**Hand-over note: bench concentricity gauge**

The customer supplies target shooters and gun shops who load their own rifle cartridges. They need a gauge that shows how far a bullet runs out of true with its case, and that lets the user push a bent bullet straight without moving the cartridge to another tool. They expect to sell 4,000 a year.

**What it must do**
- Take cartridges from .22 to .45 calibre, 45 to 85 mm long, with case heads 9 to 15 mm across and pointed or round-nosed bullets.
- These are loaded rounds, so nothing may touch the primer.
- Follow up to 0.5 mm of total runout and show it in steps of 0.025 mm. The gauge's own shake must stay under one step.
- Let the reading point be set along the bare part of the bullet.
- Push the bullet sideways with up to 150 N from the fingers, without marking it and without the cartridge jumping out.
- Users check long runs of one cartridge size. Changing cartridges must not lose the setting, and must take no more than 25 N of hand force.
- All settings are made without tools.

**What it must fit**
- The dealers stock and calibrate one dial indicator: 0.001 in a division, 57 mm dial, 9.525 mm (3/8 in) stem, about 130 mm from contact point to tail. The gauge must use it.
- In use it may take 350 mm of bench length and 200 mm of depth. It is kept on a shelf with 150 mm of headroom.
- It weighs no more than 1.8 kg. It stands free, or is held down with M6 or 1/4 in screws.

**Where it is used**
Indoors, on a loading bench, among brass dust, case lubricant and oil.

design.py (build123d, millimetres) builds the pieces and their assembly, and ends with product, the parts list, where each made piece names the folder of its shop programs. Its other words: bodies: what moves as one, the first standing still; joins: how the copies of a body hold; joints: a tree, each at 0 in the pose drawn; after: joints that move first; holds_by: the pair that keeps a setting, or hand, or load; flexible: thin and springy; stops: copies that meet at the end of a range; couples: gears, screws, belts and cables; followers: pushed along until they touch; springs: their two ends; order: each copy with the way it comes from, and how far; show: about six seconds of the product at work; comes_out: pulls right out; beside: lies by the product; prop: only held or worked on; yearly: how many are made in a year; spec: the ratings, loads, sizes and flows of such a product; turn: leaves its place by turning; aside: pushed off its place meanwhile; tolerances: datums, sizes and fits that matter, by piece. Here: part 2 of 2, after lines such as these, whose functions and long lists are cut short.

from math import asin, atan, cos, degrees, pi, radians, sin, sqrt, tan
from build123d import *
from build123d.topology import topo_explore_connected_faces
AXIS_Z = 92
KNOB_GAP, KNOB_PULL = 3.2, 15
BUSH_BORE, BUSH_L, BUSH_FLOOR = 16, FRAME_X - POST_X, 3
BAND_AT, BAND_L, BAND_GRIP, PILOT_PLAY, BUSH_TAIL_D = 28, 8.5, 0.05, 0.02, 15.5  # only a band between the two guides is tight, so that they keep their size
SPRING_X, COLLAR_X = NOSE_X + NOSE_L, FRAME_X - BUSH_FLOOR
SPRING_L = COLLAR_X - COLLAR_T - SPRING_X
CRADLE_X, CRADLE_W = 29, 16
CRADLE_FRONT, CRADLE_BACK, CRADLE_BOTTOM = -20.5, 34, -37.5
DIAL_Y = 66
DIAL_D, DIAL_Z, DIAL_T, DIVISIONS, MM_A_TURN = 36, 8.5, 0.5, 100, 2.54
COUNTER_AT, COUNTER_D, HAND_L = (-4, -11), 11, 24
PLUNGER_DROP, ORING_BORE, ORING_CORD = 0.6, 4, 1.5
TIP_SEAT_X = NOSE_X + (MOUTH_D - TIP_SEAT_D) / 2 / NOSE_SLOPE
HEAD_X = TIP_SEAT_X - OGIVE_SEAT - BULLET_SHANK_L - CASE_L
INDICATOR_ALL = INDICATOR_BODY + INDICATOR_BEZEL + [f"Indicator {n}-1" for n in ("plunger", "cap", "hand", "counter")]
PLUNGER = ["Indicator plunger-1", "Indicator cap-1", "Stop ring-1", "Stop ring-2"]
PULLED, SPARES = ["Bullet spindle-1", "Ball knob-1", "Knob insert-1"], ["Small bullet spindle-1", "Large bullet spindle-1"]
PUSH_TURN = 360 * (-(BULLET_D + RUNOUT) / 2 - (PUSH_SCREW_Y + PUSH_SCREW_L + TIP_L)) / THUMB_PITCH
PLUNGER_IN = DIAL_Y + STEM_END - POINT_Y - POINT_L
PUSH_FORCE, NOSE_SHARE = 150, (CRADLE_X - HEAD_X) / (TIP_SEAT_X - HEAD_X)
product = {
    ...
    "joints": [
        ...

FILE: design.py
        {"name": "hand", "type": "hinge", "on": "indicator", "moves": "hand", "at": [CRADLE_X, DIAL_Y, AXIS_Z + DIAL_Z], "axis": [0, 0, -1]},
        {"name": "counter", "type": "hinge", "on": "indicator", "moves": "counter", "at": [CRADLE_X + COUNTER_AT[0], DIAL_Y + COUNTER_AT[1], AXIS_Z + DIAL_Z], "axis": [0, 0, 1]},
    ],

    "stops": [
        {"joint": "knob", "at": -KNOB_GAP, "between": ["Knob insert-1", "Spindle bush-1"]},
        {"joint": "knob", "at": KNOB_PULL, "between": ["Bullet spindle-1", "Spindle collar-1"]},
        {"joint": "plunger", "at": -PLUNGER_DROP, "between": ["Stop ring-1", "Indicator housing-1"]},
        {"joint": "plunger", "at": PLUNGER_IN, "between": ["Indicator plunger-1", "Indicator housing-1"]},
    ],
    "followers": [{"joint": "plunger", "between": ["Indicator plunger-1", "Bullet-1"], "toward": -1}],
    "couples": [  # through the bought indicator's own rack and gears, which aren't drawn
        {"follows": "hand", "drive": "plunger", "ratio": 360 / MM_A_TURN, "between": ["Indicator hand-1", "Indicator plunger-1"]},
        {"follows": "counter", "drive": "plunger", "ratio": 36 / MM_A_TURN, "between": ["Indicator counter-1", "Indicator plunger-1"]},
    ],
    "springs": [{"copy": "Spindle spring-1", "from": ["bullet spindle", [SPRING_X, 0, AXIS_Z]], "to": ["frame", [SPRING_X + SPRING_L, 0, AXIS_Z]]}],
    "order": [
        {"put": ["Frame-1"]},
        {"put": ["Spindle bush-1"], "from": [1, 0, 0], "travel": 45},
        {"group": "slide", "steps": [{"put": ["Rail-1"]}, {"put": ["Cradle-1"], "from": [1, 0, 0], "travel": 40}]},
        {"put": ["@slide"], "from": [0, 0, 1], "travel": 60},
        {"put": ["Rail screw-1", "Rail screw-2"], "from": [0, 0, 1], "travel": 60, "aside": {"Cradle-1": [-CRADLE_X, 0, 0]}},
        {"put": ["Lever washer-1"], "from": [0, -1, 0], "travel": 10},
        {"put": ["Lever stud-1", "Lever handle-1"], "from": [0, -1, 0], "travel": 30},
        {"put": ["Spindle collar-1"], "path": [[-45, 0, 0], [0, 0, 30]]},
        {"put": ["Spindle spring-1"], "path": [[-40, 0, 0], [0, 0, 30]]},
        {"put": ["Bullet spindle-1"], "path": [[-60, 0, 0], [0, 0, 30]]},
        {"put": ["Ball knob-1", "Knob insert-1"], "from": [1, 0, 0], "travel": 20},
        {"put": ["Nose screw-1"], "from": [0, -sqrt(0.5), sqrt(0.5)], "travel": 15},
        {"put": ["Case spindle-1"], "from": [-1, 0, 0], "travel": 85},
        {"group": "lock", "steps": [{"put": ["Lock screw-1"]}, {"put": ["Lock wheel-1"], "from": [0, -1, 0], "travel": 12},
                                    {"put": ["Lock wedge-1"], "from": [0, 1, 0], "travel": 35}, {"put": ["Wedge ring-1"], "from": [0, 1, 0], "travel": 22}]},
        {"put": ["@lock"], "from": [0, -1, 0], "travel": 55},
        {"group": "straightener", "steps": [{"put": ["Straightening screw-1"]}, {"put": ["Screw tip-1"], "from": [0, 1, 0], "travel": 8}]},
        {"put": ["@straightener"], "from": [0, -1, 0], "travel": 30},
        {"put": INDICATOR_ALL, "from": [0, 1, 0], "travel": 40},
        {"put": ["Stop ring-1"], "from": [0, 1, 0], "travel": 30},
        {"put": ["Stop ring-2"], "from": [0, 1, 0], "travel": 30},
        {"put": ["Indicator screw-1"], "from": [0, 0, 1], "travel": 15},
        {"put": ["Label-1"], "from": [0, -1, 0], "travel": 35},
        {"put": ["Cartridge case-1", "Bullet-1"], "path": [[5, 0, 0], [0, 0, 30]],
         "aside": {**{copy: [KNOB_PULL, 0, 0] for copy in PULLED}, **{copy: [0, 1, 0] for copy in PLUNGER}}},
        {"put": SPARES, "from": [0, 0, 1], "travel": 20},
    ],
    "show": [
        {"move": {"work.turn": 720}, "seconds": 2.5, "steady": True},
        {"move": {"straighten": PUSH_TURN}, "seconds": 1},
        {"move": {"straighten": 0}, "seconds": 0.8},
        {"move": {"knob": KNOB_PULL}, "seconds": 0.8},
        {"move": {"knob": 0}, "seconds": 0.5},
    ],
    "beside": SPARES,
    "tolerances": {"Spindle bush": {"features": [{"at": [(BUSH_BORE + BAND_GRIP) / 2, 0, BAND_AT + BAND_L / 2], "size": "h7"}]}},  # the band alone holds the bush
    "spec": {
        "grams": 1400,
        "loads": [{"on": "Cradle-1", "newtons": PUSH_FORCE, "way": [0, -1, 0], "at": [CRADLE_X, CRADLE_FRONT, AXIS_Z]},
                  {"on": "Bullet spindle-1", "newtons": round(PUSH_FORCE * NOSE_SHARE), "way": [0, 1, 0], "at": [TIP_SEAT_X, 0, AXIS_Z]},
                  {"on": "Case spindle-1", "newtons": round(PUSH_FORCE * (1 - NOSE_SHARE)), "way": [0, 1, 0], "at": [HEAD_X, 0, AXIS_Z]}],
    },
}
